# Robotic fish swimmer

**Who needs it, and why**
A university robotics group shows underwater robots at fairs and teaches with them. It needs a free-swimming robot fish that visitors recognise as a fish by the way it moves.

**What it must do**
- Swim with a wave that travels along the tail, at 0.4 beats a second or faster.
- Turn, climb and dive, and hold a depth while at rest.
- Take orders by radio from the poolside.
- Send a live picture of what lies ahead, sense obstacles ahead and on both sides, and measure the water temperature.
- Float upright without any control, and heel less than 10° in its tightest turn.
- Come to the surface when its battery runs low.

**Targets**
- Volume: 5 a year.
- Cost: €3,000 each at most, with any tooling included.
- Size: ready to swim, fins level, it fits a case of 800 x 400 x 250 mm inside.
- Mass: 3.5 kg at most, in air.
- Water: fresh, down to 3 m, IP68.
- Running time: half an hour of swimming, at 20 W on average.

**What it must work with**
- The group's chargers: two-cell lithium polymer, 7.4 V nominal, 8.4 V and 1.5 A when charging, with a thermistor input.

**Use and service**
- Switching on, switching off and charging must not need the hull to be taken apart.
- Any tail drive can be changed with hand tools, without breaking a bonded joint.

**Left open**
Layout, materials, processes and suppliers.

# The design

## What the water asks

At 3 m the water presses with 1000 x 9.81 x 3 = 29,430 Pa, or 0.0294 MPa. On a head side of 25,900 mm² that is 760 N.

A fish that hovers must weigh what it displaces. The head alone displaces 25,900 mm² x 80 mm = 2.07 litres. With tail and fins I estimate 3.03 litres, so the trimmed fish must weigh about 3.0 kg. The 3.5 kg limit is only a ceiling.

Half an hour at 20 W takes 10 Wh.

## A tail that carries a wave, inside 800 mm

| Choice | Taken | Alternative, and why it loses |
|---|---|---|
| Tail | three joints, 103 mm apart | One joint only wags. A fourth link makes 714 + 103 = 817 mm, too long for the case. |
| Drive | a servo at each joint | Cables from the head need moving seals there, and must cross three joints. |
| Depth at rest | piston tank | Tilting fins give no lift without speed. |
| Hull | bonded flat acrylic | A moulded shell puts its tool on five fish a year, within €3,000 each. |
| Servos | hobby servos in dry rooms | Servos rated for 3 m of water cost more, four times over. |

The head is dry and holds battery, boards, camera and tank. The neck and two segments each end in a dry tongue, which holds the servo of the next joint. The following link grips that tongue like a fork.

## One joint, used three times

The wave swings the joints by 20°, 24° and 28° at 0.5 Hz. The fastest joint needs 28 x 2π x 0.5 = 88°/s, and the servo gives 400°/s. I estimate 0.44 N m RMS at the first joint, against 0.5 N m rated and 1.5 N m at stall. Water torque follows speed squared, so 0.4 Hz would need about 0.28 N m.

A splined stainless shaft drives an aluminium hub in the upper plate. It runs in a 6 x 13 x 5 ball bearing. Below, a hollow 12 mm pin runs in a PTFE bush. If someone lifts the fish by its head, about 0.71 kg of tail hangs 140 mm behind the first joint: 1 N m, or 17 N on supports 58 mm apart.

Each joint swings 40° either way. The square tongue's corners reach √(25² + 20²) = 32 mm from the axis, and the next spine stands 39 mm away, or 36 mm in the last link, so about 4 mm remains.

The leads of the second and third servos pass up through the hollow pins. There they only twist, and no cable crosses a gap in the open.

## Fins and tank

The tail fin is 1.5 mm polypropylene. I expect its tips to bend about 9° in the stroke.

One servo tilts both pectoral fins by ±45° through equal 12 mm cranks. At an assumed 0.3 m/s, two fins of 0.01 m² broadside feel about 1.1 N. At 60 mm that is 0.07 N m, against 0.2 N m rated.

Two 28 mm pistons with 48 mm stroke move 59 ml. At 3 m the water pushes with 1,232 mm² x 0.029 MPa = 36 N, plus seal friction. The gear motor and M4 screw are rated for 110 N. At the rated 2.8 mm/s a full stroke takes 17 s. A higher gear ratio would push harder, but a stalled motor could then break the chassis's cemented lug.

A fish at rest doesn't stay at its depth by itself. Trim that is 1 ml out pushes 3.0 kg with 0.01 N, which without drag moves it 0.16 m in 10 s. So a water pressure sensor sits in the chin, flush with its outer face, and the controller steers the tank by it. It resolves 0.2 mbar: 20 Pa / (1000 x 9.81) = 2 mm of water. The tank answers with 1,232 mm² x 2.8 mm/s = 3.4 ml a second. The reading at switching on, in air, counts as depth zero.

## Staying level without control

A 10 mm stainless keel plate lies low in the head. Shims of 60 x 42 x 0.5 mm, 10 g each, go into two wet pockets in the belly: one sets the weight, the other the pitch. Air chambers make the tail links nearly neutral, so a bent tail heels the fish less.

## Keeping it dry but repairable

The head covers are 6 mm acrylic on O-rings, propped by four struts against the 760 N. Both rims of the bonded head are faced to 68 mm and drilled in one set-up, so the seal doesn't depend on sheet thickness. Bearing housings and pivot pins are clamped by ring nuts, each on a static O-ring.

## Pieces and how they are made

At five a year the mechanical pieces come from stock material, without moulds.

| Pieces | Material | Process | What it asks of the shape |
|---|---|---|---|
| Head panels, neck, link frames and plates | acrylic | sawn, milled | flat bond faces, locating steps |
| Covers | acrylic | laser, head covers also milled | no cemented edges |
| Segment backs, wedge lid | acrylic | routed | rounded inside corners; cement crazes laser-cut edges |
| Tail and pectoral fins; dorsal fin | PP; ABS | laser | flat |
| Bearing housings, ring nuts | aluminium 6061-T6 | turned, anodised | round, with spanner flats |
| Servo brackets | aluminium 6061-T6 | sawn from angle | constant section |
| Shafts, pivot pins | stainless steel 316 | turned, milled | ramps for O-rings |
| Keel plate, trim weight | stainless steel 304 | laser | flat |
| Pistons, struts, link, cradle | acetal | turned or milled | |
| Yoke, lead nut, coupling | brass C360 | milled or turned | |
| Bushes | PTFE | turned | flange keeps them captive |

Bought: servos, gear motor, bearings, O-rings, battery, camera, sensors, charging socket and fasteners.

## Power that can still surface

A 7.4 V, 2 Ah pack holds 14.8 Wh. One 6 V, 8 A converter feeds the servos, which stall at 3 x 2.2 + 0.9 = 7.5 A. A second feeds radio, camera and tank motor, so the fish can surface with its servos cut. At 6.9 V the controller empties the tank. A magnet held to the left cover switches the fish on and off. The charger connects through a capped socket in the roof.

## Building and opening it

1. Bond the head, face and drill its rims, then fit tank, chassis and keel from the open sides.
2. Build the tail on the bench. Each link slides over the tongue ahead; pin and shaft go in from inside the tongue.
3. Draw the leads through the pins, then fit the servos. Each enters low and lifts onto its shaft.
4. Screw the neck to the rear wall from inside the head.
5. Fit boards, battery and covers, then the outer fins, and trim with the tank half full.

The second and third servos come out once their segment covers are off; the silicone on their lead plugs is cut. For the first, the pectoral fins and both head covers come off, and then the whole tail by four screws inside the head.

## Check against the brief

| Target | Verdict |
|---|---|
| Tail wave, 0.4 Hz | to be tested; planned at 0.5 Hz |
| Turn, climb, dive, hold depth | to be tested; the tank gives about 30 ml each way, steered by a water pressure sensor that resolves 2 mm of depth |
| Radio, picture, sensors | fitted; radio and video range under water to be tested, and so is the reach of the obstacle sensors, since water absorbs their 850 nm light. The picture is missed at 3 m: video at 2.4 GHz loses over 200 dB per metre of fresh water. Before release both aerials must ride on a towed float, whose drag, cable seal and slack near the tail are to be worked out |
| Upright, heel under 10° | to be tested; estimate 6° with every joint at 40° |
| Surfaces on low battery | to be tested |
| Case 800 x 400 x 250 mm | met by the fish: 714 x 357 x 198 mm, tail straight, fins level; room beside it for the aerials' float is to be checked |
| 3.5 kg | met by estimate at 3.0 kg without the float; to be weighed with it |
| 3 m, IP68 | to be tested |
| Half an hour at 20 W | 14.8 Wh / 20 W = 44 min; the 20 W is to be tested |
| Charger; charging and switching without taking the hull apart | met: 8.4 V and 1.5 A into two cells, through a socket for 30 V and 3 A whose third pole is the thermistor's; a magnet does the switching. The hull vents through the socket while its cap is off, which is to be tested on the watertight socket |
| Tail drive change | met for the first servo; open for the other two, whose lead plugs are bonded with silicone that is cut. A clip or tie must hold them instead, unless the buyer, still to be asked, allows the cut |
| €3,000 | not costed; sheet acrylic, hobby servos and no moulds serve it |
| 5 a year | met: no piece needs a mould |

Weak spots I accept:

- The first joint's servo has little torque in reserve at 0.5 Hz.
- The tank screw locks itself, so a fish that loses all power through a fault stays at its trim and doesn't rise.
- Some wet screw holes end about 2 mm from a dry chamber, so their drilling depth must be held.
- If a limit switch is missed, the stalled tank motor loads the cemented lug.

One I don't accept: the charging socket's cap also seals the hull, so a forgotten cap lets water in, and a flooded lithium pack can catch fire. Before release the socket itself must hold back 3 m of water uncapped, yet let the hull breathe during charging; that airflow is to be tested.

Nor do I accept that a low pack may cut out before the tank is empty, which would keep the fish under water. Below 6.5 V the power cuts out. A worn pack must be shown to stay above that for the 17 s in which a full tank empties, or a weight must drop when power fails.

The model still lacks the aerials' towed float, the watertight charging socket and a clip or tie for the lead plugs.

design.py (build123d, millimetres) builds the pieces and their assembly, and ends with product, the parts list, where each made piece names the folder of its shop programs. Its other words: bodies: what moves as one, the first standing still; joins: how the copies of a body hold; joints: a tree, each at 0 in the pose drawn; stops: copies that meet at the end of a range; loops: pins that close a linkage; couples: gears, screws, belts and cables; cables: drawn only; order: each copy with the way it comes from, and how far; show: about six seconds of the product at work; in_place: wound, tied or threaded where it sits; yearly: how many are made in a year; spec: the ratings, loads, sizes and flows of such a product; drives: what moves each axis; balances: it walks, flies, swims or balances. Part 1 of 3:

FILE: design.py
"""Robotic fish swimmer: a dry acrylic head, three servo-driven tail links, tilting pectoral fins and a piston ballast tank.

x runs toward the nose from the head's rear face, z up from its belly. Pieces of a tail link are built about that link's joint axis.
"""
import math

from build123d import *


# ---- Fits and threads
BOND = 0.05  # play of a bonded or sliding seat
EPOXY = 0.2  # play of a metal piece that is bonded into acrylic: a bond line of 0.1
PRESS = 0.05  # interference of a bush, which its flange also keeps captive
RING_PLAY = 0.02  # round a bearing's outer ring, for retaining compound
CUT_PLAY = 0.3  # on each side of a laser-cut piece in its seat
END_PLAY = 0.2  # at each thrust flange
LEAD_IN = 0.3
STEP = 1  # depth of the steps that locate bonded pieces
PITCH = {1.6: 0.35, 2: 0.4, 3: 0.5, 4: 0.7, 5: 0.8, 8: 1, 14: 1, 18: 1}
CLEAR = {1.6: 1.8, 2: 2.4, 3: 3.4, 4: 4.5}
RUN_OUT = 2  # pitches of drilled hole under a blind thread
CORD, CORD_ROOM, CORD_DEPTH = 1.5, 2, 1.15  # O-ring cord, the width of its room, and the depth of its groove in a face: 23% squeeze
THICK_CORD, THICK_ROOM, THICK_DEPTH = 2, 2.7, 1.5  # likewise: 25% squeeze
RING_LEAD, RING_SLOPE = 0.5, 30  # chamfer of a bore that an O-ring is pushed into

# ---- Head
HEAD = [(0, 0), (196, 0), (238, 44), (238, 80), (181, 110), (112, 120), (0, 120)]  # side outline: a panel runs from each corner to the next
FLOOR, CHIN, NOSE, BROW, CROWN, ROOF, REAR = range(7)
HEAD_H = HEAD[ROOF][1]
PANEL_W = 68  # both rims are faced to this after bonding, and drilled for studs and dowels in the same set-up
PANEL_T, REAR_T = 10, 12  # faced to thickness
HEAD_COVER_T = 6  # on its four struts it sags 0.15 at 3 m
SHEET_UNDER = 0.5  # the covers are not faced, and their sheet may be this much thinner
HEAD_INSIDE = PANEL_W / 2
HEAD_SIDE = HEAD_INSIDE + HEAD_COVER_T
STUD_INSET, SEAL_INSET, SEAL_R = 4, 8, 5  # from the outline: the covers' O-rings run inside the studs
STUDS = {FLOOR: (12, 62, 133, 187), CHIN: (36,), NOSE: (), BROW: (40,), CROWN: (34,), ROOF: (31, 100), REAR: (35, 74)}  # along each panel
STUD_L, STUD_IN, STUD_TAP, STUD_HOLE = 20, 8, 9, 3.6
DOWELS, DOWEL_D, DOWEL_L, DOWEL_IN, DOWEL_SEAT, DOWEL_SLOT = (37, 160), 3, 8, 5, 3.5, 2  # in the floor's edges: they line up the covers' bearings
STRUTS, BOARD_STRUT = [(36, 49), (36, 78), (81, 92)], (148, 68)  # they prop the covers against the water
STRUT_D, STRUT_TAP = {4: 10, 3: 8}, 11.5  # by the size of their screws
STRUT_RINGS, STRUT_GLANDS = {4: (5, 1.5), 3: (3.5, 1)}, {4: (8.1, CORD_DEPTH), 3: (5.6, 0.75)}  # O-rings round those screws, and their rooms in the covers
EYE_Z = 61.5  # height of the window and the nose sensors
PANE_W, PANE_H, PANE_T, PANE_R = 32, 24, 3, 2.5
PANE_SEAT, PANE_LAP = 6, 4
NOSE_SENSOR_Y = 25
CHEEK_SENSOR = (204, 70)
SENSOR_HOLE, SENSOR_SHANK = 8, 11
PROBE_AT, PROBE_D, PROBE_PROUD = (16, -27), 6, 5  # along and across the chin
PRESSURE_AT = (22, -6)  # likewise
CHARGE_AT = (27, -24)
CAP_D, CAP_PROUD = 11, 1.5
CAP_SEAT_D, CAP_SEAT, VENT_D = 11.5, 4, 3  # with the cap off for charging, the hull breathes through the socket
LUG_L, LUG_H, LUG_T, LUG_PITCH, LUG_HOLE, LUG_HOLE_Z = 30, 13, 8, 16, 3.6, 6.5
TENON_L, TENON_W = 26, 5  # under each lug

# ---- Tail links, from the axis of the joint that moves them
J1_X, LINK_PITCH = -37, 103
SWING = 40  # each side of straight
TAIL_POSE = -10
PLATE_T = 16
FORK_LOW, FORK_HIGH = 31, 102  # the faces of the two plates that look at each other
TONGUE_LOW, TONGUE_HIGH = 43, 89
ROOM_LOW, ROOM_HIGH = 48, 83
PLATE_FRONT, SPINE_FRONT, SPINE_REAR = 16, -39, -69
TONGUE_REAR = -LINK_PITCH - 25
FRAME_NEAR, FRAME_FAR = -16, 18  # the faces for the screwed cover and for the cemented back
LINK_COVER_T, LINK_BACK_T = 4, 2
LINK_BACK_R = 1.6  # the back is routed, since cement crazes a laser-cut edge
LINK_SIDE = LINK_COVER_T - FRAME_NEAR
ROOM_FRONT, ROOM_BEHIND, ROOM_R = -44, 19, 9  # the room ends ROOM_BEHIND aft of its servo's axis
ROOM_SEAL = 2.5  # from the room to the middle of its O-ring
WEB_Y = 11  # the face that the servo brackets lie on
# Air chambers under the back, (x0, z0, x1, z1) and the y of the floor: a link weighs what it displaces, so a bent tail does not heel the fish
FLOAT_R, FLOAT_DEEP, FLOAT_SHALLOW = 4.4, -13.5, -5.5  # the shallow ones stop short of the cover's threads
FRAME_FLOATS = [((-112, ROOM_LOW, -74, ROOM_HIGH), WEB_Y), ((-62.5, 32.5, -42, 100.5), FLOAT_SHALLOW)]
UPPER_FLOATS = [((-66.5, 105.5, -9.5, 115.5), FLOAT_SHALLOW), ((-66.5, 105.5, -27, 115.5), FLOAT_DEEP)]
LOWER_FLOATS = [((-66, 17.5, 5.5, 26.5), -2.5)]  # the leads run in it
FRAME_SCREWS = [(-58, 91), (-58, 41), (-124.5, 85.5), (-124.5, 46.5)]
UPPER_SCREWS = [(-23, 110)]
LOWER_SCREWS = [(-23, 23)]
KEEL_SCREWS = [(-60, 22), (6, 22)]  # M4
TAP_DEPTH = {3: 7, 4: 9.2}
WIRE_X, WIRE_D, WIRE_Z = -51, 10, 22  # where the leads drop through the spine, and run forward
# The neck is screwed to the rear wall from inside, on an O-ring and two dowels: the tail is built on the bench, and comes off whole
NECK_R, NECK_Z = 29.5, (TONGUE_LOW + TONGUE_HIGH) / 2
NECK_HALF, NECK_ROOM_R, NECK_SEAL_R = 16, 6.5, 8  # half the width of the servo room
NECK_ROOMS = [(-22, 2), (-NECK_HALF, -19.5)]  # right side and aft end
NECK_SCREW_Y, NECK_SCREW_PITCH, WASHER_T = 27, 22, 0.5
TRAY_T, TRAY_H, TRAY_RIM = 4, 20, 5
FOOT_W, FOOT_SCREW_Y, FOOT_PITCH, FOOT_ROOM, FOOT_PLAY = 12, 19.5, 12, 7.5, 0.5  # the tray's foot lies on the neck's face
WEDGE_FRONT_W, WEDGE_REAR_W, WEDGE_REAR = 40, 9, -68
WEDGE_BOTTOM, WEDGE_FLOOR, WEDGE_TOP = 23, 37, 110
POST_FRONT, POST_REBATE = -36, -56
WEDGE_SCREW_Z = 32
POST_WALL, HOLLOW_X, HOLLOW_WALL, HOLLOW_DEPTH, LID_LAP, LID_T = 2, (-51, -13), 3, 11, 1.5, 2  # the last link's air chambers
TAIL_SCREWS = [(-62, 43), (-62, 69.5), (-62, 96)]
TAIL_CLAMP_T = 5
SPOT_D = 6.5  # spot face under an M3 head
SINK_D, SINK_UNDER = 6.8, 0.04  # countersink for ISO 10642 M3, and how far the head lies below it

# ---- Servo: standard footprint, low profile; z = 0 under its ears, the long end toward +x
SERVO_L, SERVO_W, SERVO_UP, SERVO_DOWN = 40.4, 20, 10, 16.7
SERVO_MID = 10.1
EARS_L, EARS_T = 54.5, 2.5
EAR_X = (SERVO_MID - 49.5 / 2, SERVO_MID + 49.5 / 2)
EAR_Y = (-5, 5)
COLLAR_H, SPLINE_H = 1.6, 3.8
SPLINE_D, SPLINE_ROOT, SPLINE_TEETH = 5.9, 5.4, 25  # 25T servo spline
SPLINE_TOP = SERVO_UP + COLLAR_H + SPLINE_H
SOCKET_MOUTH = SERVO_UP + COLLAR_H + 0.5
SERVO_LEAD_Z, BOOT_L, BOOT_W, BOOT_H = -13.5, 2, 6, 3.5  # the lead leaves through a strain relief
PLUG_X, PLUG_Z, PLUG_H, PLUG_T = (-2, 24), -7, 10.5, 4  # JR servo plug in its socket, on the side of the case
EARS_Z = 70.4
BRACKET_W, BRACKET_LEG, BRACKET_FOOT, BRACKET_T, BRACKET_HOLE = 7.5, 20, 12, 4, 8

# ---- Joint pieces
SHAFT_D = 6
BEARING_D, BEARING_W, BEARING_INNER = 13, 5, 8.2  # 686
GLAND_WALL = 1.25  # depth of an O-ring's room round a shaft
FLANGE_T, BUSH_PLAY, WEB_PLAY = 1, 0.1, 0.2
# Whatever carries a bearing through the hull is clamped to it by a nut or by screws, and has a static O-ring in its bore
HOUSING_D, HOUSING_L, HOUSING_NOSE_D, HOUSING_NOSE, HOUSING_BORE, HOUSING_RELIEF = 20, 10.8, 14, 4, 9, 11
HOUSING_H = HOUSING_L + HOUSING_NOSE
HOUSING_Z = FORK_HIGH - END_PLAY - FLANGE_T - HOUSING_H
HOUSING_THREAD, HOUSING_RING, HOUSING_FLANGE_D, HOUSING_FLANGE_T = 18, 17, 24, 1.5
CEILING_SPOT_D, CEILING_SPOT_H, CEILING_Z = 24.5, 3, ROOM_HIGH + STEP  # the flange lies on a spot face inside the tongue
HOUSING_NUT_H = HOUSING_Z + HOUSING_L - TONGUE_HIGH
UNDERCUT, UNDERCUT_L, SPANNER = 1.4, 1.5, 1  # relief behind a thread, on its diameter; depth of a spanner flat
SHAFT_BUSH_L, SHAFT_FLANGE_D = 2.3, 12
SHAFT_Z = EARS_Z + SOCKET_MOUTH
SOCKET_D, SOCKET_L, SOCKET_DEPTH, SOCKET_PILOT, SHOULDER_D = 9, 7, 3.6, 4.8, 7.5
SHOULDER_Z = HOUSING_Z + HOUSING_BORE - BEARING_W - SHAFT_Z
SHAFT_L, SHAFT_END_D, FLATS = 25, 5.4, 4  # the flats lie on an end that passes the O-ring without touching it
SHAFT_TIP, HUB_MOUTH = 0.8, 6.2  # chamfer and countersink that lead the flats into the hub
RAMP = 20  # degrees, wherever an O-ring slides onto a diameter
HUB_L, HUB_W, HUB_T, HUB_R, KEY_HOLE = 14, 24, 6, 3.5, 3.2
PIN_D, PIN_L, PIN_BORE, PIN_HEAD_T = 12, 19, 9.5, 1  # the servo leads' plugs pass the bore
PIN_SEAT, PIN_THREAD, PEG_D, PEG_R = 14.5, 14, 2, 9  # a peg spanner holds its head by two notches
PIVOT_D, PIVOT_Z, PIVOT_H, PIVOT_BUSH_L, PIVOT_FLANGE_D = 18, 28, 9, 4, 17
PIVOT_FOOT, PIVOT_SEAT, PIVOT_RING = 1.5, 5, 15  # housing and cup reach PIVOT_FOOT below PIVOT_Z
OVAL_D, OVAL_END_D, OVAL_T, OVAL_REACH, OVAL_TURN = 22, 7, 2, 12.5, 40  # the housing's flange, turned so that its screws miss the channel
CUP_D, CUP_WAIST, CUP_WAIST_L = 20, 16.5, 4.2  # the last link's cup is closed below; the screws' tips stand free in its waist and keep it in
HOLDER_D, HOLDER_Z = 20, PIVOT_Z + PIVOT_H + FLANGE_T + END_PLAY  # the pin's nut

# ---- Fins: each edge is a curve through these points
FIN_T, TAIL_T, DORSAL_T = 3, 1.5, 4  # the tail fin's tips bend 9 degrees in the stroke
DORSAL_BOND = 0.5  # elastic adhesive on each side of the tab
TAIL_EDGE = [(0, 43.5), (-28, 45), (-56, 48.5), (-90, 53), (-128, 52), (-160, 45)]  # upper lobe, from the middle of the root
TAIL_NOTCH = [TAIL_EDGE[-1], (-132, 41.5), (-106, 35), (-89, 21), (-83, 0)]
DORSAL_LEADING = [HEAD[ROOF], (88, 139), (66, 156), (41, 171), (8, 184), (-31, 193), (-69, 197), (-101, 197), (-130, 193), (-160, 184), (-196, 169)]
DORSAL_TRAILING = [DORSAL_LEADING[-1], (-166, 168), (-133, 162), (-100, 152), (-67, 139), (-41, 129), (-20, 123), (2, HEAD_H)]
DORSAL_TAB_X, DORSAL_TAB_L, DORSAL_TAB_H = 55, 90, 6
PECTORAL_LEADING = [(15, 0), (14, 19), (9, 39), (-5, 58), (-32, 83), (-58, 104), (-93, 121), (-123, 126), (-154, 125)]
PECTORAL_TRAILING = [PECTORAL_LEADING[-1], (-128, 107), (-109, 84), (-101, 59), (-94, 36), (-76, 18), (-42, 5), (-12, 0)]

# ---- Pectoral drive
PECTORAL_X, PECTORAL_Z, TILT = 81, 47, 45
CLAMP_D, CLAMP_L, CLAMP_BORE, CLAMP_ROOT, CLAMP_SET = 13, 32, 9, 11, 4.5
CLAMP_SCREWS, JAW_W, JAW_T = (16.5, 26.5), 12, 2  # the screws draw a loose jaw onto the fin
CLAMP_Y = HEAD_SIDE + FLANGE_T + END_PLAY
CROSS_SHAFT_L, CROSS_END_D, CROSS_END_L, CROSS_FLAT_L, CROSS_FLAT = 99, 5, 8.5, 7, 0.5  # the flats are CROSS_FLAT deep
CRANK, LINK_L, LINK_W, LINK_T, LINK_PIN = 12, 27, 8, 3.8, 4
HORN_TOP, HORN_T = 17.1, 4
LEVER_T, LEVER_HUB_D = 6, 13

# ---- Ballast tank
TANK_Y, TANK_Z = 16.5, 27
CYLINDER_D, CYLINDER_BORE, CYLINDER_L, CYLINDER_SEAT, PORT_D = 32, 28, 62, 4, 4
STROKE = 48
PISTON_L, PISTON_HEAD, PISTON_PLAY, ROD_D, ROD_NECK_D, ROD_BUTTON = 63, 10, 0.2, 10, 5, 3
PISTON_RING, GROOVE_D, GROOVE_W = (23.3, 2.4), 23.8, 3.2  # 2% stretch and 12% squeeze, with silicone grease
YOKE_T, YOKE_W, YOKE_TOP, YOKE_FOOT = 6, 47, 6, 8.5  # its feet slide on the keel plate, which keeps it from turning
YOKE_SLOT = 7  # the pistons' necks float in it, so each piston follows its own bore
YOKE_X = REAR_T - CYLINDER_SEAT + STROKE / 2 + PISTON_L
MAGNET_D, MAGNET_T, MAGNET_SEAT, MAGNET_Y = 4, 10, 3, 7
NUT_D, NUT_FLANGE_D, NUT_FLANGE_T = 8, 12, 1.8
LOCK_NUT_T = 3.2
DRIVE_STOP = NUT_FLANGE_T + LOCK_NUT_T + 1  # the yoke lands on the frame 1 before the lead nut could jam on the lock nut
DRIVE_X = YOKE_X + STROKE / 2 + YOKE_T + DRIVE_STOP
DRIVE_L, DRIVE_NEAR, DRIVE_TOP, DRIVE_WEB, DRIVE_WALL = 23, 9, 15, 1.4, 7
DRIVE_WINDOW, DRIVE_R, DRIVE_THROAT, DRIVE_MOUTH = 13, 2.5, 11.2, 14
DRIVE_SCREWS = [(5.5, 11), (19.5, 11)]
COUPLING_D, COUPLING_L, COUPLING_NECK_D, COUPLING_NECK, COUPLING_SET, COUPLING_TAP = 10, 19, 8, 9, 16, 8.5
LEAD_SCREW_L, LEAD_SCREW_IN = 67, 7
MOTOR_SHAFT_D, MOTOR_BOSS_D, MOTOR_SCREWS = 3, 4.2, (-4.5, 4.5)  # N20 gear motor
LIMIT_Z, LIMIT_REACH, LIMIT_SLOT = 48.5, 7, 6  # a reed closes about LIMIT_REACH before the magnet is under it, and is set in its slot
LIMIT_D, LIMIT_L, LIMIT_NUT_T = 5, 16, 2.5
LIMITS = [(YOKE_X + YOKE_T / 2 + s * (STROKE / 2 + LIMIT_REACH), LIMIT_Z) for s in (-1, 1)]

# ---- Chassis and what it carries
CHASSIS_Y, CHASSIS_T = 10, 4
CHASSIS = [(42, 108.5), (42, 60), (56, 43.5), (87, 43.5), (91, 46.5), (105, 46.5), (112, 40), (130, 40), (130, 9), (159, 9), (159, 33), (220, 54), (220, 74),
           (179, 98), (168, 98), (168, 56), (124, 56), (124, 95), (74, 108.5)]
GROMMET_AT, GROMMET_BORE, GROMMET_HOLE, GROMMET_D, GROMMET_LIP = (188, 78), 10, 13, 17, 1.5  # the sensors' plugs pass through it
CHASSIS_PASS = [(*STRUTS[2], 11), (*GROMMET_AT, GROMMET_HOLE)]  # x, z, diameter
SHAFT_NOTCH, LEAD_NOTCH, BOOT_PLAY = 8, 4, 0.5  # the servo's window is notched for its strain relief, and open for its lead
ROOF_LUG_X, FLOOR_LUG_X = 58, 144
LEVER_Y = CHASSIS_Y - HORN_TOP
CAMERA_X, CAMERA_SIZE, CAMERA_SCREWS = 208, 20, (-5, 5)
BATTERY_X, BATTERY_Z, BATTERY_L, BATTERY_H, BATTERY_T = 158.5, 39.5, 52, 40, 18
CRADLE_T, CRADLE_LIP, PAD_T, STRAP_X, STRAP_W, STRAP_T = 3, 6, 1.5, 12, 10, 1
BED_T = CRADLE_T + PAD_T
BOARD_T, BOARD_R, BOARD_INSET, BOARD_HOLE, BOARD_PASS, SPACER_L = 1.6, 2, 4, 3.2, 9.5, 5
CONTROL_AT, CONTROL_SIZE = (140, 75), (80, 46)
POWER_AT, POWER_SIZE, POWER_WING = (146, 63), (64, 44), 12  # the second converter stands on a wing aft of the screws
CONTROL_PASS = (BOARD_STRUT[0] - CONTROL_AT[0], BOARD_STRUT[1] - CONTROL_AT[1])
POWER_PASS = (POWER_AT[0] - BOARD_STRUT[0], BOARD_STRUT[1] - POWER_AT[1])
CONTROL_SOCKETS = {
    "supply": (-21.8, 17.5), "servo 1": (-34, -10.8), "servo 2": (-34, -3.1), "servo 3": (-34, 4.6), "pectoral": (-34, 12.3),
    "empty": (-27.5, -19), "full": (-20, -19), "motor": (-13, -11.5), "encoder": (-3.5, -11.5), "probe": (18, -11.5), "camera": (26.5, -11.5),
    "right eye": (36, -9), "nose eye": (36, 0), "left eye": (36, 9), "emitter": (30, -5.5), "signals": (-20.3, -12.5), "pressure": (18, -19),
}
POWER_SOCKETS = {"battery": -15, "charge": 2, "out": 15, "signals": 38}  # along its upper edge
SOCKET_H, VH_PITCH = 6, 3.96  # JST VH
LEAD_UNDER, LEAD_OVER = ROOM_LOW + 3.3, 105  # where the leads pass under the servos, and over the chassis

# ---- Keel and trim
KEEL_X, KEEL_Y, KEEL_T, KEEL_R, KEEL_SEAT = (71.5, 186), (-27.5, 30), 10, 3, 2  # it lies in the floor, and keeps the fish upright
KEEL_Z = PANEL_T - KEEL_SEAT
WEIGHT, WEIGHT_SCREWS = (166, 8, 194, 30), [(176, 13.5), (176, 24.5)]  # on the keel plate, across from the battery
KEEL_NOTCH, KEEL_TAP = 36, 5  # for the foot of the chassis, which is screwed to it through the lug
TRIM_X, TRIM_DEPTH = (35, 160), 5  # two wet pockets in the belly: the one under the centre of buoyancy sets the weight, the other the pitch
SHIM_L, SHIM_W, SHIM_T, SHIM_R, SHIMS = 60, 42, 0.5, 6, (3, 2)  # 10 g each; a pocket takes from none to six
BOSS_D, BOSS_L, BOSS_FLANGE_D, BOSS_TAP, BOSS_PASS = 8, 10, 12, 6.5, 9

# ---- Places
PX, NX, PY, NY, PZ, NZ = (1, 0, 0), (-1, 0, 0), (0, 1, 0), (0, -1, 0), (0, 0, 1), (0, 0, -1)
SIDES = (-1, 1)
UP, DOWN = (Align.CENTER, Align.CENTER, Align.MIN), (Align.CENTER, Align.CENTER, Align.MAX)


def facing(at, z_dir, x_dir=None):
    """The place of a piece whose z points along z_dir."""
    return Plane(origin=at, x_dir=x_dir, z_dir=z_dir).location


def side(y):
    """The upright plane along the fish at y, whose normal points to -y."""
    return Plane.XZ.offset(-y)


def panel_run(k):
    """Length and slope of the head's panel k."""
    (x0, z0), (x1, z1) = HEAD[k % len(HEAD)], HEAD[(k + 1) % len(HEAD)]
    return math.hypot(x1 - x0, z1 - z0), math.degrees(math.atan2(z1 - z0, x1 - x0))


def panel_ends(k):
    """Where panel k starts and ends on its outer face, each with its bevel. The rear wall butts between floor and roof; the rest are mitred."""
    length, slope = panel_run(k)
    if k == REAR:
        return (PANEL_T, 0), (length - PANEL_T, 0)
    before = 0 if k == FLOOR else (slope - panel_run(k - 1)[1]) % 360 / 2
    after = 0 if k == ROOF else (panel_run(k + 1)[1] - slope) % 360 / 2
    return (0, before), (length, after)


PANELS = [Pos(x, 0, z) * Rot(0, -panel_run(k)[1], 0) for k, (x, z) in enumerate(HEAD)]
STUD_PLACES = [(p.X, p.Z) for k, along in STUDS.items() for s in along for p in [(PANELS[k] * Pos(s, 0, STUD_INSET)).position]]
EYE_S = EYE_Z - HEAD[NOSE][1]
DORSAL_S = HEAD[ROOF][0] - DORSAL_TAB_X
CHARGE_HOLE = (HEAD[ROOF][0] - CHARGE_AT[0], CHARGE_AT[1])
TANK_HOLES = [(HEAD_H - TANK_Z, s * TANK_Y) for s in SIDES]
BRACKET_SCREWS = [(x, EARS_Z - BRACKET_HOLE) for x in EAR_X]
WEB_SCREWS = [(x - LINK_PITCH, z) for x, z in BRACKET_SCREWS]
NECK_SCREWS = [(a * NECK_SCREW_Y, NECK_Z + b * NECK_SCREW_PITCH / 2) for a in SIDES for b in SIDES]  # y, z
NECK_DOWELS = [(s * NECK_SCREW_Y, NECK_Z) for s in SIDES]
FOOT_SCREWS = [(FOOT_SCREW_Y, NECK_Z + s * FOOT_PITCH / 2) for s in SIDES]
OVAL_SCREWS = [(s * OVAL_REACH * math.cos(math.radians(OVAL_TURN)), s * OVAL_REACH * math.sin(math.radians(OVAL_TURN))) for s in SIDES]
CHASSIS_BACK = CHASSIS_Y + CHASSIS_T
LUGS = {ROOF: facing((ROOF_LUG_X, CHASSIS_BACK, HEAD_H - PANEL_T), NZ, NX), FLOOR: Pos(FLOOR_LUG_X, CHASSIS_BACK, KEEL_Z)}
ROOF_SCREWS = [(ROOF_LUG_X + s * LUG_PITCH / 2, HEAD_H - PANEL_T - LUG_HOLE_Z) for s in SIDES]
FLOOR_SCREWS = [(FLOOR_LUG_X + s * LUG_PITCH / 2, KEEL_Z + LUG_HOLE_Z) for s in SIDES]
PECTORAL_EARS = [(PECTORAL_X - x, PECTORAL_Z + LINK_L + y) for x in EAR_X for y in EAR_Y]
END_FLAT, LEVER_FLAT = CROSS_END_D / 2 - CROSS_FLAT, SHAFT_D / 2 - CROSS_FLAT
CROSS_FLATS = [(LEVER_FLAT, LEVER_Y + LEVER_T / 2)] + [(END_FLAT, s * (CROSS_SHAFT_L - CROSS_FLAT_L) / 2) for s in SIDES]  # above the axis, and along it
LINK_SCREWS = FRAME_SCREWS + UPPER_SCREWS + LOWER_SCREWS


def board_holes(size, at=(0, 0)):
    return [(at[0] + a * (size[0] / 2 - BOARD_INSET), at[1] + b * (size[1] / 2 - BOARD_INSET)) for a in SIDES for b in SIDES]


CHASSIS_TAPS = ROOF_SCREWS + PECTORAL_EARS + board_holes(CONTROL_SIZE, CONTROL_AT) + board_holes(POWER_SIZE, POWER_AT)
FRAME_HOLES = [(DRIVE_X + x, TANK_Z + z) for x, z in DRIVE_SCREWS]
CHASSIS_CLEAR = {2: [(CAMERA_X + x, EYE_Z) for x in CAMERA_SCREWS], 3: FRAME_HOLES + FLOOR_SCREWS}


# ---- Features
def on_side(places, y):
    return [(x, y, z) for x, z in places]


def on_end(places, x):
    return [(x, y, z) for y, z in places]


def on_rear_wall(places):
    """Places (y, z) of the head, on the outer face of the rear wall as it is built."""
    return [(HEAD_H - z, y, 0) for y, z in places]


def drilled(places, way, d, depth):
    """Holes from these points along way."""
    for at in places:
        with Locations(facing(at, way)):
            Cylinder(d / 2, depth, align=UP, mode=Mode.SUBTRACT)


def mouth(at, way, d, angle=90):
    """A conical lead-in or drill point, d across."""
    with Locations(facing(at, way)):
        Cone(d / 2, 0, d / 2 / math.tan(math.radians(angle / 2)), align=UP, mode=Mode.SUBTRACT)


def ring_bore(at, way, d, depth):
    """A bore with a chamfer that leads an O-ring in."""
    drilled([at], way, d, depth)
    with Locations(facing(at, way)):
        Cone(d / 2 + RING_LEAD, d / 2, RING_LEAD / math.tan(math.radians(RING_SLOPE)), align=UP, mode=Mode.SUBTRACT)


def dowel_holes(places, way):
    drilled(places, way, DOWEL_D + BOND, DOWEL_IN)
    for at in places:
        mouth(Vector(at) + Vector(way) * DOWEL_IN, way, DOWEL_D + BOND, 118)


def tapped(places, way, size, depth):
    """Blind threads, with the tap drill's run-out under them."""
    drilled(places, way, size, depth)
    drilled(places, way, size - PITCH[size], depth + RUN_OUT * PITCH[size])


def outline(points):
    with BuildSketch() as sketch:
        with BuildLine():
            Polyline(*points, close=True)
        make_face()
    return sketch.sketch


def window(x0, y0, x1, y1, r=0):
    with BuildSketch() as sketch:
        with Locations(((x0 + x1) / 2, (y0 + y1) / 2)):
            Rectangle(x1 - x0, y1 - y0)
        if r:
            fillet(sketch.vertices(), r)
    return sketch.sketch


def slot(at, length, width, turn=0):
    """length is that between the centres of its ends."""
    with BuildSketch() as sketch:
        with Locations(at):
            SlotCenterToCenter(length, width, rotation=turn)
    return sketch.sketch


def ramp(large, small):
    """The length of an O-ring's ramp between two diameters."""
    return round((large - small) / 2 / math.tan(math.radians(RAMP)), 1)


def turned(profile, mode=Mode.ADD):
    """Revolves a profile of (diameter, z) about z."""
    revolve(Plane.XZ * outline([(d / 2, z) for d, z in profile]), Axis.Z, mode=mode)


def grooves(cuts, outside):
    """Turned grooves, each (root diameter, z0, z1)."""
    for root, z0, z1 in cuts:
        revolve(Plane.XZ * window(root / 2, z0, outside / 2, z1), Axis.Z, mode=Mode.SUBTRACT)


def spanner_flats(d, z0, z1):
    with Locations(*[(0, s * (d - SPANNER), z0) for s in SIDES]):
        Box(d, d, z1 - z0, align=UP, mode=Mode.SUBTRACT)


def upright(sketch, y0, y1, mode=Mode.ADD):
    """Extrudes a side view from y0 to y1."""
    extrude(side(y0) * sketch, amount=y1 - y0, dir=PY, mode=mode)


def level(sketch, z0, z1, mode=Mode.ADD):
    """Extrudes a plan view from z0 to z1."""
    extrude(Plane.XY.offset(z0) * sketch, amount=z1 - z0, dir=PZ, mode=mode)


def spline_points(play=0.0):
    radii = (SPLINE_D + play) / 2, (SPLINE_ROOT + play) / 2
    return [(radii[k % 2] * math.cos(k * math.pi / SPLINE_TEETH), radii[k % 2] * math.sin(k * math.pi / SPLINE_TEETH)) for k in range(2 * SPLINE_TEETH)]


# ---- Head
def panel(k, thickness=PANEL_T):
    """A bevelled strip with the cover studs' threads in its edges: x along it, z = 0 its outer face."""
    (start, a), (end, b) = panel_ends(k)
    upright(outline([(start, 0), (end, 0), (end - thickness * math.tan(math.radians(b)), thickness), (start + thickness * math.tan(math.radians(a)), thickness)]), -PANEL_W / 2, PANEL_W / 2)
    for s in SIDES:
        tapped([(x, s * PANEL_W / 2, STUD_INSET) for x in STUDS[k]], (0, -s, 0), 3, STUD_TAP)
    if k in LUGS:
        extrude(lug_seat(k), amount=STEP, dir=NZ, mode=Mode.SUBTRACT)


def tenon(play=0.0):
    return slot((0, LUG_T - TENON_W / 2), TENON_L - TENON_W, TENON_W - play)


def lug_seat(k):
    """The mortise for the lug on panel k."""
    return PANELS[k].inverse() * LUGS[k] * tenon()


def keel_outline(out=0.0):
    return window(KEEL_X[0] - out, KEEL_Y[0] - out, KEEL_X[1] + out, KEEL_Y[1] + out, KEEL_R + out)


def shim_outline(x=0.0, out=0.0):
    return window(x - SHIM_L / 2 - out, -SHIM_W / 2 - out, x + SHIM_L / 2 + out, SHIM_W / 2 + out, SHIM_R + out)


def make_floor_panel():
    with BuildPart() as part:
        panel(FLOOR)
        level(keel_outline(CUT_PLAY), KEEL_Z, PANEL_T, Mode.SUBTRACT)
        for x in TRIM_X:
            level(shim_outline(x, CUT_PLAY), 0, TRIM_DEPTH, Mode.SUBTRACT)
            drilled([(x, 0, TRIM_DEPTH)], PZ, BOSS_FLANGE_D, FLANGE_T)
            drilled([(x, 0, 0)], PZ, BOSS_D, PANEL_T)
        for s in SIDES:
            dowel_holes([(x, s * PANEL_W / 2, STUD_INSET) for x in DOWELS], (0, -s, 0))
    return part.part


def make_chin_panel():
    with BuildPart() as part:
        panel(CHIN)
        drilled([(*PROBE_AT, 0)], PZ, PROBE_D, PANEL_T)
        drilled([(*PRESSURE_AT, 0)], PZ, SENSOR_HOLE, PANEL_T)
    return part.part


def pane_outline(inset=0.0, x=0.0):
    return window(x - PANE_H / 2 + inset, inset - PANE_W / 2, x + PANE_H / 2 - inset, PANE_W / 2 - inset, PANE_R)


def make_nose_panel():
    with BuildPart() as part:
        panel(NOSE)
        level(pane_outline(0, EYE_S), 0, PANE_SEAT, Mode.SUBTRACT)
        level(pane_outline(PANE_LAP, EYE_S), 0, PANEL_T, Mode.SUBTRACT)
        drilled([(EYE_S, s * NOSE_SENSOR_Y, 0) for s in SIDES], PZ, SENSOR_HOLE, PANEL_T)
    return part.part


def make_brow_panel():
    with BuildPart() as part:
        panel(BROW)
    return part.part


def make_crown_panel():
    with BuildPart() as part:
        panel(CROWN)
    return part.part


def dorsal_slot():
    return slot((DORSAL_S, 0), DORSAL_TAB_L, DORSAL_T + 2 * DORSAL_BOND)


def make_roof_panel():
    with BuildPart() as part:
        panel(ROOF)
        level(dorsal_slot(), 0, DORSAL_TAB_H, Mode.SUBTRACT)
        drilled([(*CHARGE_HOLE, 0)], PZ, 8, PANEL_T)  # M8 x 1 for the charging socket
        drilled([(*CHARGE_HOLE, 0)], PZ, CAP_SEAT_D, CAP_SEAT)
    return part.part


def throat(left=NECK_HALF):
    return window(HEAD_H - ROOM_HIGH, -NECK_HALF, HEAD_H - ROOM_LOW, left, NECK_ROOM_R)


def foot_room():
    return throat(WEB_Y + FOOT_W + FOOT_PLAY)


def neck_dowel_slot():
    return slot(on_rear_wall(NECK_DOWELS)[0], DOWEL_SLOT, DOWEL_D + BOND, 90)


def make_rear_wall():
    with BuildPart() as part:
        panel(REAR, REAR_T)
        level(foot_room(), 0, FOOT_ROOM, Mode.SUBTRACT)
        level(neck_dowel_slot(), 0, DOWEL_SEAT, Mode.SUBTRACT)
        drilled(on_rear_wall(NECK_DOWELS[1:]), PZ, DOWEL_D + BOND, DOWEL_SEAT)
        drilled(on_rear_wall(NECK_SCREWS), PZ, CLEAR[3], REAR_T)
        level(throat(), 0, REAR_T, Mode.SUBTRACT)
        drilled([(*at, REAR_T) for at in TANK_HOLES], NZ, CYLINDER_D, CYLINDER_SEAT)
        drilled([(*at, REAR_T) for at in TANK_HOLES], NZ, PORT_D, REAR_T)  # the tank's water ports
    return part.part


def make_window_pane():
    with BuildPart() as part:
        level(pane_outline(CUT_PLAY), 0, PANE_T)
    return part.part


def make_mounting_lug():
    with BuildPart() as part:
        Box(LUG_L, LUG_T, LUG_H, align=(Align.CENTER, Align.MIN, Align.MIN))
        level(tenon(BOND), -STEP, 0)
        drilled([(s * LUG_PITCH / 2, 0, LUG_HOLE_Z) for s in SIDES], PY, LUG_HOLE, LUG_T)
    return part.part


def head_seal(out=0.0):
    """The run of a head cover's O-ring."""
    with BuildSketch() as sketch:
        Polygon(*HEAD, align=None)
        offset(amount=out - SEAL_INSET, kind=Kind.INTERSECTION)
        fillet(sketch.vertices(), SEAL_R + out)
    return sketch.sketch


def band(run, width):
    """The groove of an O-ring along run."""
    with BuildSketch() as sketch:
        add(run(width / 2))
        add(run(-width / 2), mode=Mode.SUBTRACT)
    return sketch.sketch


def dowel_slot():
    return slot((DOWELS[1], STUD_INSET), DOWEL_SLOT, DOWEL_D + BOND)


def head_cover():
    """The left cover, with its inner face at y = 0."""
    upright(outline(HEAD), 0, HEAD_COVER_T)
    upright(band(head_seal, THICK_ROOM), 0, THICK_DEPTH, Mode.SUBTRACT)
    drilled(on_side(STUD_PLACES, 0), PY, STUD_HOLE, HEAD_COVER_T)
    drilled([(DOWELS[0], 0, STUD_INSET)], PY, DOWEL_D + BOND, DOWEL_SEAT)
    upright(dowel_slot(), 0, DOWEL_SEAT, Mode.SUBTRACT)
    for size, places in ((4, STRUTS), (3, [BOARD_STRUT])):
        drilled(on_side(places, 0), PY, CLEAR[size], HEAD_COVER_T)
        drilled(on_side(places, 0), PY, *STRUT_GLANDS[size])
    drilled(on_side([CHEEK_SENSOR], 0), PY, SENSOR_HOLE, HEAD_COVER_T)
    ring_bore((PECTORAL_X, HEAD_COVER_T, PECTORAL_Z), NY, HOUSING_D, HEAD_COVER_T)


def make_left_head_cover():
    with BuildPart() as part:
        head_cover()
    return part.part


def make_right_head_cover():
    with BuildPart() as part:
        head_cover()
        mirror(about=Plane.XZ, mode=Mode.REPLACE)
    return part.part


def strut(size):
    with BuildPart() as part:
        Cylinder(STRUT_D[size] / 2, PANEL_W)
        chamfer(part.edges().filter_by(GeomType.CIRCLE), LEAD_IN)
        for s in SIDES:
            tapped([(0, 0, s * PANEL_W / 2)], (0, 0, -s), size, STRUT_TAP)
    return part.part


def make_cover_strut():
    return strut(4)


def make_board_strut():
    return strut(3)


def neck_outline():
    """A round end about the first joint, with flanks that run out to the width of the rear wall."""
    corner = Vector(-J1_X, PANEL_W / 2)
    turn = math.atan2(corner.Y, corner.X) + math.acos(NECK_R / corner.length)
    x, y = NECK_R * math.cos(turn), NECK_R * math.sin(turn)
    with BuildSketch() as sketch:
        with BuildLine():
            ThreePointArc((x, y), (-NECK_R, 0), (x, -y))
            Polyline((x, -y), (corner.X, -corner.Y), corner, (x, y))
        make_face()
    return sketch.sketch


def neck_room(right):
    """Seen from the front."""
    return window(right, ROOM_LOW, NECK_HALF, ROOM_HIGH, NECK_ROOM_R)


def neck_seal(out=0.0):
    inset = ROOM_SEAL - out
    return window(inset - PANEL_W / 2, TONGUE_LOW + inset, PANEL_W / 2 - inset, TONGUE_HIGH - inset, NECK_SEAL_R + out)


def joint_bores(x):
    """The seats of the seal housing and the pivot pin, in line at x. Both go in from inside the tongue."""
    drilled([(x, 0, CEILING_Z)], NZ, CEILING_SPOT_D, CEILING_SPOT_H)
    ring_bore((x, 0, CEILING_Z), PZ, HOUSING_D, TONGUE_HIGH - CEILING_Z)
    drilled([(x, 0, ROOM_LOW - PIN_HEAD_T)], PZ, HOUSING_D, ROOM_HIGH - ROOM_LOW)
    ring_bore((x, 0, ROOM_LOW - PIN_HEAD_T), NZ, PIN_SEAT, ROOM_LOW - TONGUE_LOW)


def make_neck():
    with BuildPart() as part:
        level(neck_outline(), TONGUE_LOW, TONGUE_HIGH)
        for right, end in NECK_ROOMS:
            extrude(Plane.YZ.offset(end) * neck_room(right), amount=-J1_X - end, dir=PX, mode=Mode.SUBTRACT)
        extrude(Plane.YZ.offset(-J1_X) * band(neck_seal, CORD_ROOM), amount=CORD_DEPTH, dir=NX, mode=Mode.SUBTRACT)
        tapped(on_end(NECK_SCREWS + FOOT_SCREWS, -J1_X), NX, 3, STUD_TAP)
        dowel_holes(on_end(NECK_DOWELS, -J1_X), NX)
        joint_bores(0)
    return part.part


def tray_outline(rear=EAR_X[0] - BRACKET_W / 2):
    return window(rear, NECK_Z - TRAY_H / 2, TRAY_T - J1_X, NECK_Z + TRAY_H / 2)


def tray_window():
    return window(EAR_X[0] + TRAY_RIM, NECK_Z - TRAY_H / 2 + TRAY_RIM, EAR_X[1] - TRAY_RIM, NECK_Z + TRAY_H / 2 - TRAY_RIM, 3.5)


def make_neck_tray():
    with BuildPart() as part:
        upright(tray_outline(), WEB_Y, WEB_Y + TRAY_T)
        upright(tray_outline(-J1_X), WEB_Y, WEB_Y + FOOT_W)
        upright(tray_window(), WEB_Y, WEB_Y + TRAY_T, Mode.SUBTRACT)
        drilled(on_side(BRACKET_SCREWS, WEB_Y), PY, 3, TRAY_T)
        drilled(on_end(FOOT_SCREWS, -J1_X), PX, LUG_HOLE, TRAY_T)
    return part.part


# ---- Tail links
FRAME = [(SPINE_FRONT, FORK_LOW - STEP), (SPINE_FRONT, FORK_HIGH + STEP), (SPINE_REAR, FORK_HIGH + STEP), (SPINE_REAR, TONGUE_HIGH),
         (TONGUE_REAR, TONGUE_HIGH), (TONGUE_REAR, TONGUE_LOW), (SPINE_REAR, TONGUE_LOW), (SPINE_REAR, FORK_LOW - STEP)]
SEGMENT = [(PLATE_FRONT, FORK_LOW - PLATE_T), (PLATE_FRONT, FORK_LOW), (SPINE_FRONT, FORK_LOW), (SPINE_FRONT, FORK_HIGH), (PLATE_FRONT, FORK_HIGH),
           (PLATE_FRONT, FORK_HIGH + PLATE_T), (SPINE_REAR, FORK_HIGH + PLATE_T), *FRAME[3:7], (SPINE_REAR, FORK_LOW - PLATE_T)]


def servo_room(out=0.0):
    return window(-LINK_PITCH - ROOM_BEHIND - out, ROOM_LOW - out, ROOM_FRONT + out, ROOM_HIGH + out, ROOM_R + out)


def room_seal(out=0.0):
    return servo_room(ROOM_SEAL + out)


def cover_threads(places, size):
    tapped(on_side(places, FRAME_NEAR), PY, size, TAP_DEPTH[size])


def floats(chambers):
    for corners, floor in chambers:
        upright(window(*corners, FLOAT_R), floor, FRAME_FAR, Mode.SUBTRACT)


def make_segment_frame():
    with BuildPart() as part:
        upright(outline(FRAME), FRAME_NEAR, FRAME_FAR)
        upright(servo_room(), FRAME_NEAR, WEB_Y, Mode.SUBTRACT)
        upright(band(room_seal, CORD_ROOM), FRAME_NEAR, FRAME_NEAR + CORD_DEPTH, Mode.SUBTRACT)
        floats(FRAME_FLOATS)
        joint_bores(-LINK_PITCH)
        drilled([(WIRE_X, 0, FORK_LOW - STEP)], PZ, WIRE_D, TONGUE_LOW - FORK_LOW)
        drilled(on_side(WEB_SCREWS, WEB_Y), PY, 3, FRAME_FAR - WEB_Y)
        cover_threads(FRAME_SCREWS, 3)
    return part.part


def hub_outline(inset=0.0):
    return window(inset - HUB_L / 2, inset - HUB_W / 2, HUB_L / 2 - inset, HUB_W / 2 - inset, HUB_R - inset)


def hub_seat(way):
    """The pocket of the drive hub, and the way to its set screw."""
    level(hub_outline(), FORK_HIGH, FORK_HIGH + HUB_T, Mode.SUBTRACT)
    drilled([(0, 0, FORK_HIGH + HUB_T / 2)], way, KEY_HOLE, LINK_SIDE)


def plate_outline(front=PLATE_FRONT):
    return window(SPINE_REAR, FRAME_NEAR, front, FRAME_FAR)


def make_upper_plate():
    with BuildPart() as part:
        level(plate_outline(), FORK_HIGH, FORK_HIGH + PLATE_T)
        level(plate_outline(SPINE_FRONT), FORK_HIGH, FORK_HIGH + STEP, Mode.SUBTRACT)
        floats(UPPER_FLOATS)
        hub_seat(NY)
        cover_threads(UPPER_SCREWS, 3)
    return part.part


def make_lower_plate():
    with BuildPart() as part:
        level(plate_outline(), FORK_LOW - PLATE_T, FORK_LOW)
        level(plate_outline(SPINE_FRONT), FORK_LOW - STEP, FORK_LOW, Mode.SUBTRACT)
        floats(LOWER_FLOATS)
        ring_bore((0, 0, FORK_LOW), NZ, PIVOT_D, PIVOT_SEAT)
        tapped([(*at, FORK_LOW) for at in OVAL_SCREWS], NZ, 3, TAP_DEPTH[3])
        drilled([(0, 0, FORK_LOW), (WIRE_X, 0, FORK_LOW)], NZ, WIRE_D, FORK_LOW - WIRE_Z)
        cover_threads(LOWER_SCREWS, 3)
        cover_threads(KEEL_SCREWS, 4)
    return part.part


def make_segment_cover():
    with BuildPart() as part:
        upright(outline(SEGMENT), 0, LINK_COVER_T)
        drilled(on_side(LINK_SCREWS, 0), PY, CLEAR[3], LINK_COVER_T)
        drilled(on_side(KEEL_SCREWS, 0), PY, CLEAR[4], LINK_COVER_T)
    return part.part


def back_outline():
    inside = [(SPINE_FRONT, FORK_LOW), (SPINE_FRONT, FORK_HIGH), (SPINE_REAR, TONGUE_LOW), (SPINE_REAR, TONGUE_HIGH)]
    with BuildSketch() as sketch:
        add(outline(SEGMENT))
        fillet([v for v in sketch.vertices() if (round(v.X), round(v.Y)) in inside], LINK_BACK_R)
    return sketch.sketch


def make_segment_back():
    with BuildPart() as part:
        upright(back_outline(), 0, LINK_BACK_T)
    return part.part


def wedge_half(x):
    """Half the width of the last link at x."""
    return (WEDGE_REAR_W + (WEDGE_FRONT_W - WEDGE_REAR_W) * (x - WEDGE_REAR) / (PLATE_FRONT - WEDGE_REAR)) / 2


def wedge_outline(front=PLATE_FRONT):
    return outline([(front, -wedge_half(front)), (front, wedge_half(front)), (WEDGE_REAR, WEDGE_REAR_W / 2), (WEDGE_REAR, -WEDGE_REAR_W / 2)])


def wedge_hollow(rear, front, wall, r=FLOAT_R):
    """A plan view that keeps wall inside the last link's flanks."""
    with BuildSketch() as sketch:
        Polygon(*[(x, s * (wedge_half(x) - wall)) for x, s in ((front, -1), (front, 1), (rear, 1), (rear, -1))], align=None)
        fillet(sketch.vertices(), r)
    return sketch.sketch


def post_hollow():
    return wedge_hollow(POST_REBATE + POST_WALL, POST_FRONT - POST_WALL, POST_WALL)


def bottom_hollow(out=0.0):
    return wedge_hollow(HOLLOW_X[0] - out, HOLLOW_X[1] + out, HOLLOW_WALL - out, FLOAT_R + out)


WEDGE_ANGLE = math.atan(wedge_half(1) - wedge_half(0))
WEDGE_NORMALS = [Vector(-math.sin(WEDGE_ANGLE), s * math.cos(WEDGE_ANGLE), 0) for s in SIDES]
WEDGE_FLANK = wedge_half(0) * math.cos(WEDGE_ANGLE)  # from the joint's axis
POST = [(POST_FRONT, -wedge_half(POST_FRONT)), (POST_FRONT, wedge_half(POST_FRONT)), (POST_REBATE, wedge_half(POST_REBATE)),
        (POST_REBATE, -TAIL_T / 2), (WEDGE_REAR, -TAIL_T / 2), (WEDGE_REAR, -WEDGE_REAR_W / 2)]


def make_wedge_top():
    with BuildPart() as part:
        level(wedge_outline(), FORK_HIGH, WEDGE_TOP)
        level(plate_outline(POST_FRONT), FORK_HIGH, FORK_HIGH + STEP, Mode.SUBTRACT)
        hub_seat(PY)
    return part.part


def make_wedge_bottom():
    with BuildPart() as part:
        level(wedge_outline(), WEDGE_BOTTOM, WEDGE_FLOOR)
        level(plate_outline(POST_FRONT), WEDGE_FLOOR - STEP, WEDGE_FLOOR, Mode.SUBTRACT)
        level(bottom_hollow(), WEDGE_BOTTOM, WEDGE_BOTTOM + HOLLOW_DEPTH, Mode.SUBTRACT)
        level(bottom_hollow(LID_LAP), WEDGE_BOTTOM, WEDGE_BOTTOM + LID_T, Mode.SUBTRACT)
        drilled([(0, 0, WEDGE_FLOOR)], NZ, CUP_D, PIVOT_H + PIVOT_FOOT)
        for way in WEDGE_NORMALS:
            drilled([(0, 0, WEDGE_SCREW_Z)], way, 4, WEDGE_FRONT_W / 2)
    return part.part


def make_wedge_lid():
    with BuildPart() as part:
        level(bottom_hollow(LID_LAP - BOND), 0, LID_T)
    return part.part


def make_wedge_post():
    with BuildPart() as part:
        level(outline(POST), WEDGE_FLOOR - STEP, FORK_HIGH + STEP)
        level(post_hollow(), WEDGE_FLOOR - STEP, FORK_HIGH + STEP, Mode.SUBTRACT)
        drilled(on_side(TAIL_SCREWS, 0), NY, CLEAR[3], WEDGE_REAR_W)
        drilled(on_side(TAIL_SCREWS, -WEDGE_REAR_W / 2), NY, SPOT_D, WEDGE_REAR_W)
    return part.part


def make_tail_fin_clamp():
    with BuildPart() as part:
        upright(window(WEDGE_REAR, WEDGE_FLOOR, POST_REBATE - END_PLAY, FORK_HIGH, 1), TAIL_T / 2, TAIL_T / 2 + TAIL_CLAMP_T)
        drilled(on_side(TAIL_SCREWS, 0), PY, 3, WEDGE_REAR_W)
    return part.part


# ---- Fins
def make_tail_fin():
    mid = (WEDGE_BOTTOM + WEDGE_TOP) / 2
    upper, lower = ([[(WEDGE_REAR + x, mid + s * z) for x, z in edge] for edge in (TAIL_EDGE, TAIL_NOTCH)] for s in (1, -1))
    tab = POST_REBATE - END_PLAY
    with BuildPart() as part:
        with BuildSketch(Plane.XZ):
            with BuildLine():
                Spline(*upper[0])
                Spline(*upper[1], *lower[1][-2::-1])
                Spline(*lower[0])
                Polyline(lower[0][0], (WEDGE_REAR, WEDGE_FLOOR), (tab, WEDGE_FLOOR), (tab, FORK_HIGH), (WEDGE_REAR, FORK_HIGH), upper[0][0])
            make_face()
            with Locations(*TAIL_SCREWS):
                Circle(CLEAR[3] / 2, mode=Mode.SUBTRACT)
        extrude(amount=TAIL_T / 2, both=True)
    return part.part


def make_dorsal_fin():
    with BuildPart() as part:
        with BuildSketch(Plane.XZ):
            with BuildLine():
                Spline(*DORSAL_LEADING)
                Spline(*DORSAL_TRAILING)
                Line(DORSAL_TRAILING[-1], DORSAL_LEADING[0])
            make_face()
            with Locations((DORSAL_TAB_X, HEAD_H - DORSAL_TAB_H / 2)):
                Rectangle(DORSAL_TAB_L, DORSAL_TAB_H)
        extrude(amount=DORSAL_T / 2, both=True)
    return part.part

def make_pectoral_fin():
    with BuildPart() as part:
        with BuildSketch():
            with BuildLine():
                Spline(*PECTORAL_LEADING)
                Spline(*PECTORAL_TRAILING)
                Line(PECTORAL_TRAILING[-1], PECTORAL_LEADING[0])
            make_face()
            with Locations(*[(0, z - CLAMP_ROOT) for z in CLAMP_SCREWS]):
                Circle(CLEAR[3] / 2, mode=Mode.SUBTRACT)
        extrude(amount=FIN_T / 2, both=True)
    return part.part


# ---- Joint pieces. Turned profiles are (diameter, z), from the lower end up
def shank(d, z0, z1):
    """A plain diameter with a lead-in at each end."""
    return [(d - 2 * LEAD_IN, z0), (d, z0 + LEAD_IN), (d, z1 - LEAD_IN), (d - 2 * LEAD_IN, z1)]


def gland(shaft, bush, top):
    """The room of an O-ring and its bush, open at top."""
    d, floor = shaft + 2 * GLAND_WALL, top - bush - CORD_ROOM
    return [(shaft + WEB_PLAY, floor), (d, floor), (d, top - LEAD_IN), (d + 2 * LEAD_IN, top)]


def bush_outside(shaft, length, flange):
    d = shaft + 2 * GLAND_WALL + PRESS
    return [(d - 2 * LEAD_IN, -length), (d, LEAD_IN - length), (d, 0), (flange, 0), (flange, FLANGE_T)]


def ring_groove(bore, z):
    """The groove about z of a static O-ring that seals in bore."""
    return bore - 2 * CORD_DEPTH, z - CORD_ROOM / 2, z + CORD_ROOM / 2


def undercut(size, z):
    return size - UNDERCUT, z, z + UNDERCUT_L


def bearing_seat(start):
    return [(BEARING_D + 2 * LEAD_IN, start), (BEARING_D + RING_PLAY, start + LEAD_IN), (BEARING_D + RING_PLAY, HOUSING_BORE), (HOUSING_RELIEF, HOUSING_BORE),
            (HOUSING_RELIEF, HOUSING_BORE + LEAD_IN), (SHAFT_D + WEB_PLAY, HOUSING_BORE + LEAD_IN)]


# Each spigot stops END_PLAY short of the wall's far face, so that its nut squeezes the wall
SPIGOT_D = HOUSING_D - BOND
HOUSING_WALL = (CEILING_Z - HOUSING_Z, TONGUE_HIGH - END_PLAY - HOUSING_Z)
HOUSING_START, HOUSING_RING_Z = HOUSING_WALL[0] - HOUSING_FLANGE_T, sum(HOUSING_WALL) / 2
HOUSING_OUTSIDE = [*shank(HOUSING_FLANGE_D, HOUSING_START, 0)[:2], (HOUSING_FLANGE_D, HOUSING_WALL[0]), *[(SPIGOT_D, z) for z in HOUSING_WALL], (HOUSING_THREAD, HOUSING_WALL[1]),
                   *shank(HOUSING_THREAD, 0, HOUSING_L)[2:], (HOUSING_NOSE_D, HOUSING_L), *shank(HOUSING_NOSE_D, 0, HOUSING_H)[2:]]
HOUSING_GROOVES = [ring_groove(HOUSING_D, HOUSING_RING_Z), undercut(HOUSING_THREAD, HOUSING_WALL[1])]
HOUSING_GLAND = gland(SHAFT_D, SHAFT_BUSH_L, HOUSING_H)
CHEEK_WALL = (HOUSING_H - HEAD_COVER_T + SHEET_UNDER + END_PLAY, HOUSING_H)  # the pectoral housings go through the covers from outside, and clamp the thinnest sheet
CHEEK_RING_Z, CHEEK_TOP = sum(CHEEK_WALL) / 2, HOUSING_H + FLANGE_T
CHEEK_OUTSIDE = [*shank(HOUSING_THREAD, 0, 1)[:2], (HOUSING_THREAD, CHEEK_WALL[0]), *[(SPIGOT_D, z) for z in CHEEK_WALL], (HOUSING_FLANGE_D, HOUSING_H), (HOUSING_FLANGE_D, CHEEK_TOP)]
CHEEK_GROOVES = [ring_groove(HOUSING_D, CHEEK_RING_Z), undercut(HOUSING_THREAD, CHEEK_WALL[0] - UNDERCUT_L)]
CHEEK_GLAND = HOUSING_GLAND + [(HOUSING_NOSE_D, HOUSING_H), (HOUSING_NOSE_D, CHEEK_TOP)]
OVAL_Z = FORK_LOW - PIVOT_Z
PIVOT_RING_Z = OVAL_Z - PIVOT_SEAT / 2
PIVOT_OUTSIDE = shank(PIVOT_D - BOND, -PIVOT_FOOT, PIVOT_H)
PIVOT_GROOVES = [ring_groove(PIVOT_D, PIVOT_RING_Z)]
PIVOT_GLAND = gland(PIN_D, PIVOT_BUSH_L, PIVOT_H)
CUP_OUTSIDE = shank(CUP_D - EPOXY, -PIVOT_FOOT, PIVOT_H)
CUP_GROOVES = [(CUP_WAIST, *[WEDGE_SCREW_Z - PIVOT_Z + s * CUP_WAIST_L / 2 for s in SIDES])]
SHAFT_BUSH = bush_outside(SHAFT_D, SHAFT_BUSH_L, SHAFT_FLANGE_D)
PIVOT_BUSH = bush_outside(PIN_D, PIVOT_BUSH_L, PIVOT_FLANGE_D)
SHAFT_END = FORK_HIGH - SHAFT_Z
DRIVE_SHAFT = [*shank(SOCKET_D, 0, SOCKET_L), (SHOULDER_D, SOCKET_L), (SHOULDER_D, SHOULDER_Z), (SHAFT_D, SHOULDER_Z),
               (SHAFT_D, SHAFT_END - ramp(SHAFT_D, SHAFT_END_D)), (SHAFT_END_D, SHAFT_END), (SHAFT_END_D, SHAFT_L - SHAFT_TIP), (SHAFT_END_D - 2 * SHAFT_TIP, SHAFT_L)]
SOCKET_LEAD_IN = SPLINE_D + 2 * LEAD_IN
PIN_SHANK, PIN_TIP, PIN_MOUTH = PIN_D - 0.03, PIN_D - 2 * LEAD_IN, PIN_BORE + 2 * LEAD_IN
PIN_WALL = (TONGUE_LOW + END_PLAY - ROOM_LOW, -PIN_HEAD_T)
PIN_STEP, PIN_RING_Z = HOLDER_Z + END_PLAY - ROOM_LOW, (TONGUE_LOW - ROOM_LOW - PIN_HEAD_T) / 2
PIVOT_PIN = [(PIN_TIP, -PIN_L), (PIN_SHANK, ramp(PIN_D, PIN_TIP) - PIN_L), (PIN_SHANK, PIN_STEP), *shank(PIN_THREAD, PIN_STEP, 0)[:2], (PIN_THREAD, PIN_WALL[0]),
             *[(PIN_SEAT - BOND, z) for z in PIN_WALL], (SPIGOT_D, -PIN_HEAD_T), (SPIGOT_D, 0)]
PIN_GROOVES = [ring_groove(PIN_SEAT, PIN_RING_Z), undercut(PIN_THREAD, PIN_WALL[0] - UNDERCUT_L)]


def make_seal_housing():
    with BuildPart() as part:
        turned(HOUSING_OUTSIDE + (bearing_seat(HOUSING_START) + HOUSING_GLAND)[::-1])
        grooves(HOUSING_GROOVES, HOUSING_D)
        spanner_flats(HOUSING_NOSE_D, HOUSING_L, HOUSING_H)
    return part.part


def make_pectoral_housing():
    with BuildPart() as part:
        turned(CHEEK_OUTSIDE + (bearing_seat(0) + CHEEK_GLAND)[::-1])
        grooves(CHEEK_GROOVES, HOUSING_D)
        spanner_flats(HOUSING_FLANGE_D, HOUSING_H, CHEEK_TOP)
    return part.part


def ring_nut(d, size, high):
    with BuildPart() as part:
        sleeve(shank(d, 0, high), size)
        spanner_flats(d, 0, high)
    return part.part


def make_housing_nut():
    return ring_nut(HOUSING_FLANGE_D, HOUSING_THREAD, HOUSING_NUT_H)


def eyes(big_d, small_d, reach):
    """Two eyes joined by their tangents."""
    big, small = big_d / 2, small_d / 2
    c = (big - small) / reach
    s = math.sqrt(1 - c * c)
    with BuildSketch() as sketch:
        with BuildLine():
            hub = ThreePointArc((big * c, big * s), (-big, 0), (big * c, -big * s))
            eye = ThreePointArc((reach + small * c, -small * s), (reach + small, 0), (reach + small * c, small * s))
            Line(hub @ 1, eye @ 0)
            Line(eye @ 1, hub @ 0)
        make_face()
    return sketch.sketch


def oval():
    with BuildSketch() as sketch:
        with PolarLocations(0, 2, OVAL_TURN):
            add(eyes(OVAL_D, OVAL_END_D, OVAL_REACH))
    return sketch.sketch


def make_pivot_housing():
    with BuildPart() as part:
        sleeve(PIVOT_OUTSIDE)
        level(oval(), OVAL_Z, OVAL_Z + OVAL_T)
        turned([(0, -PIVOT_FOOT), (PIN_D + WEB_PLAY, -PIVOT_FOOT), *PIVOT_GLAND, (0, PIVOT_H)], Mode.SUBTRACT)
        grooves(PIVOT_GROOVES, PIVOT_D)
        drilled([(*at, OVAL_Z) for at in OVAL_SCREWS], PZ, CLEAR[3], OVAL_T)
    return part.part
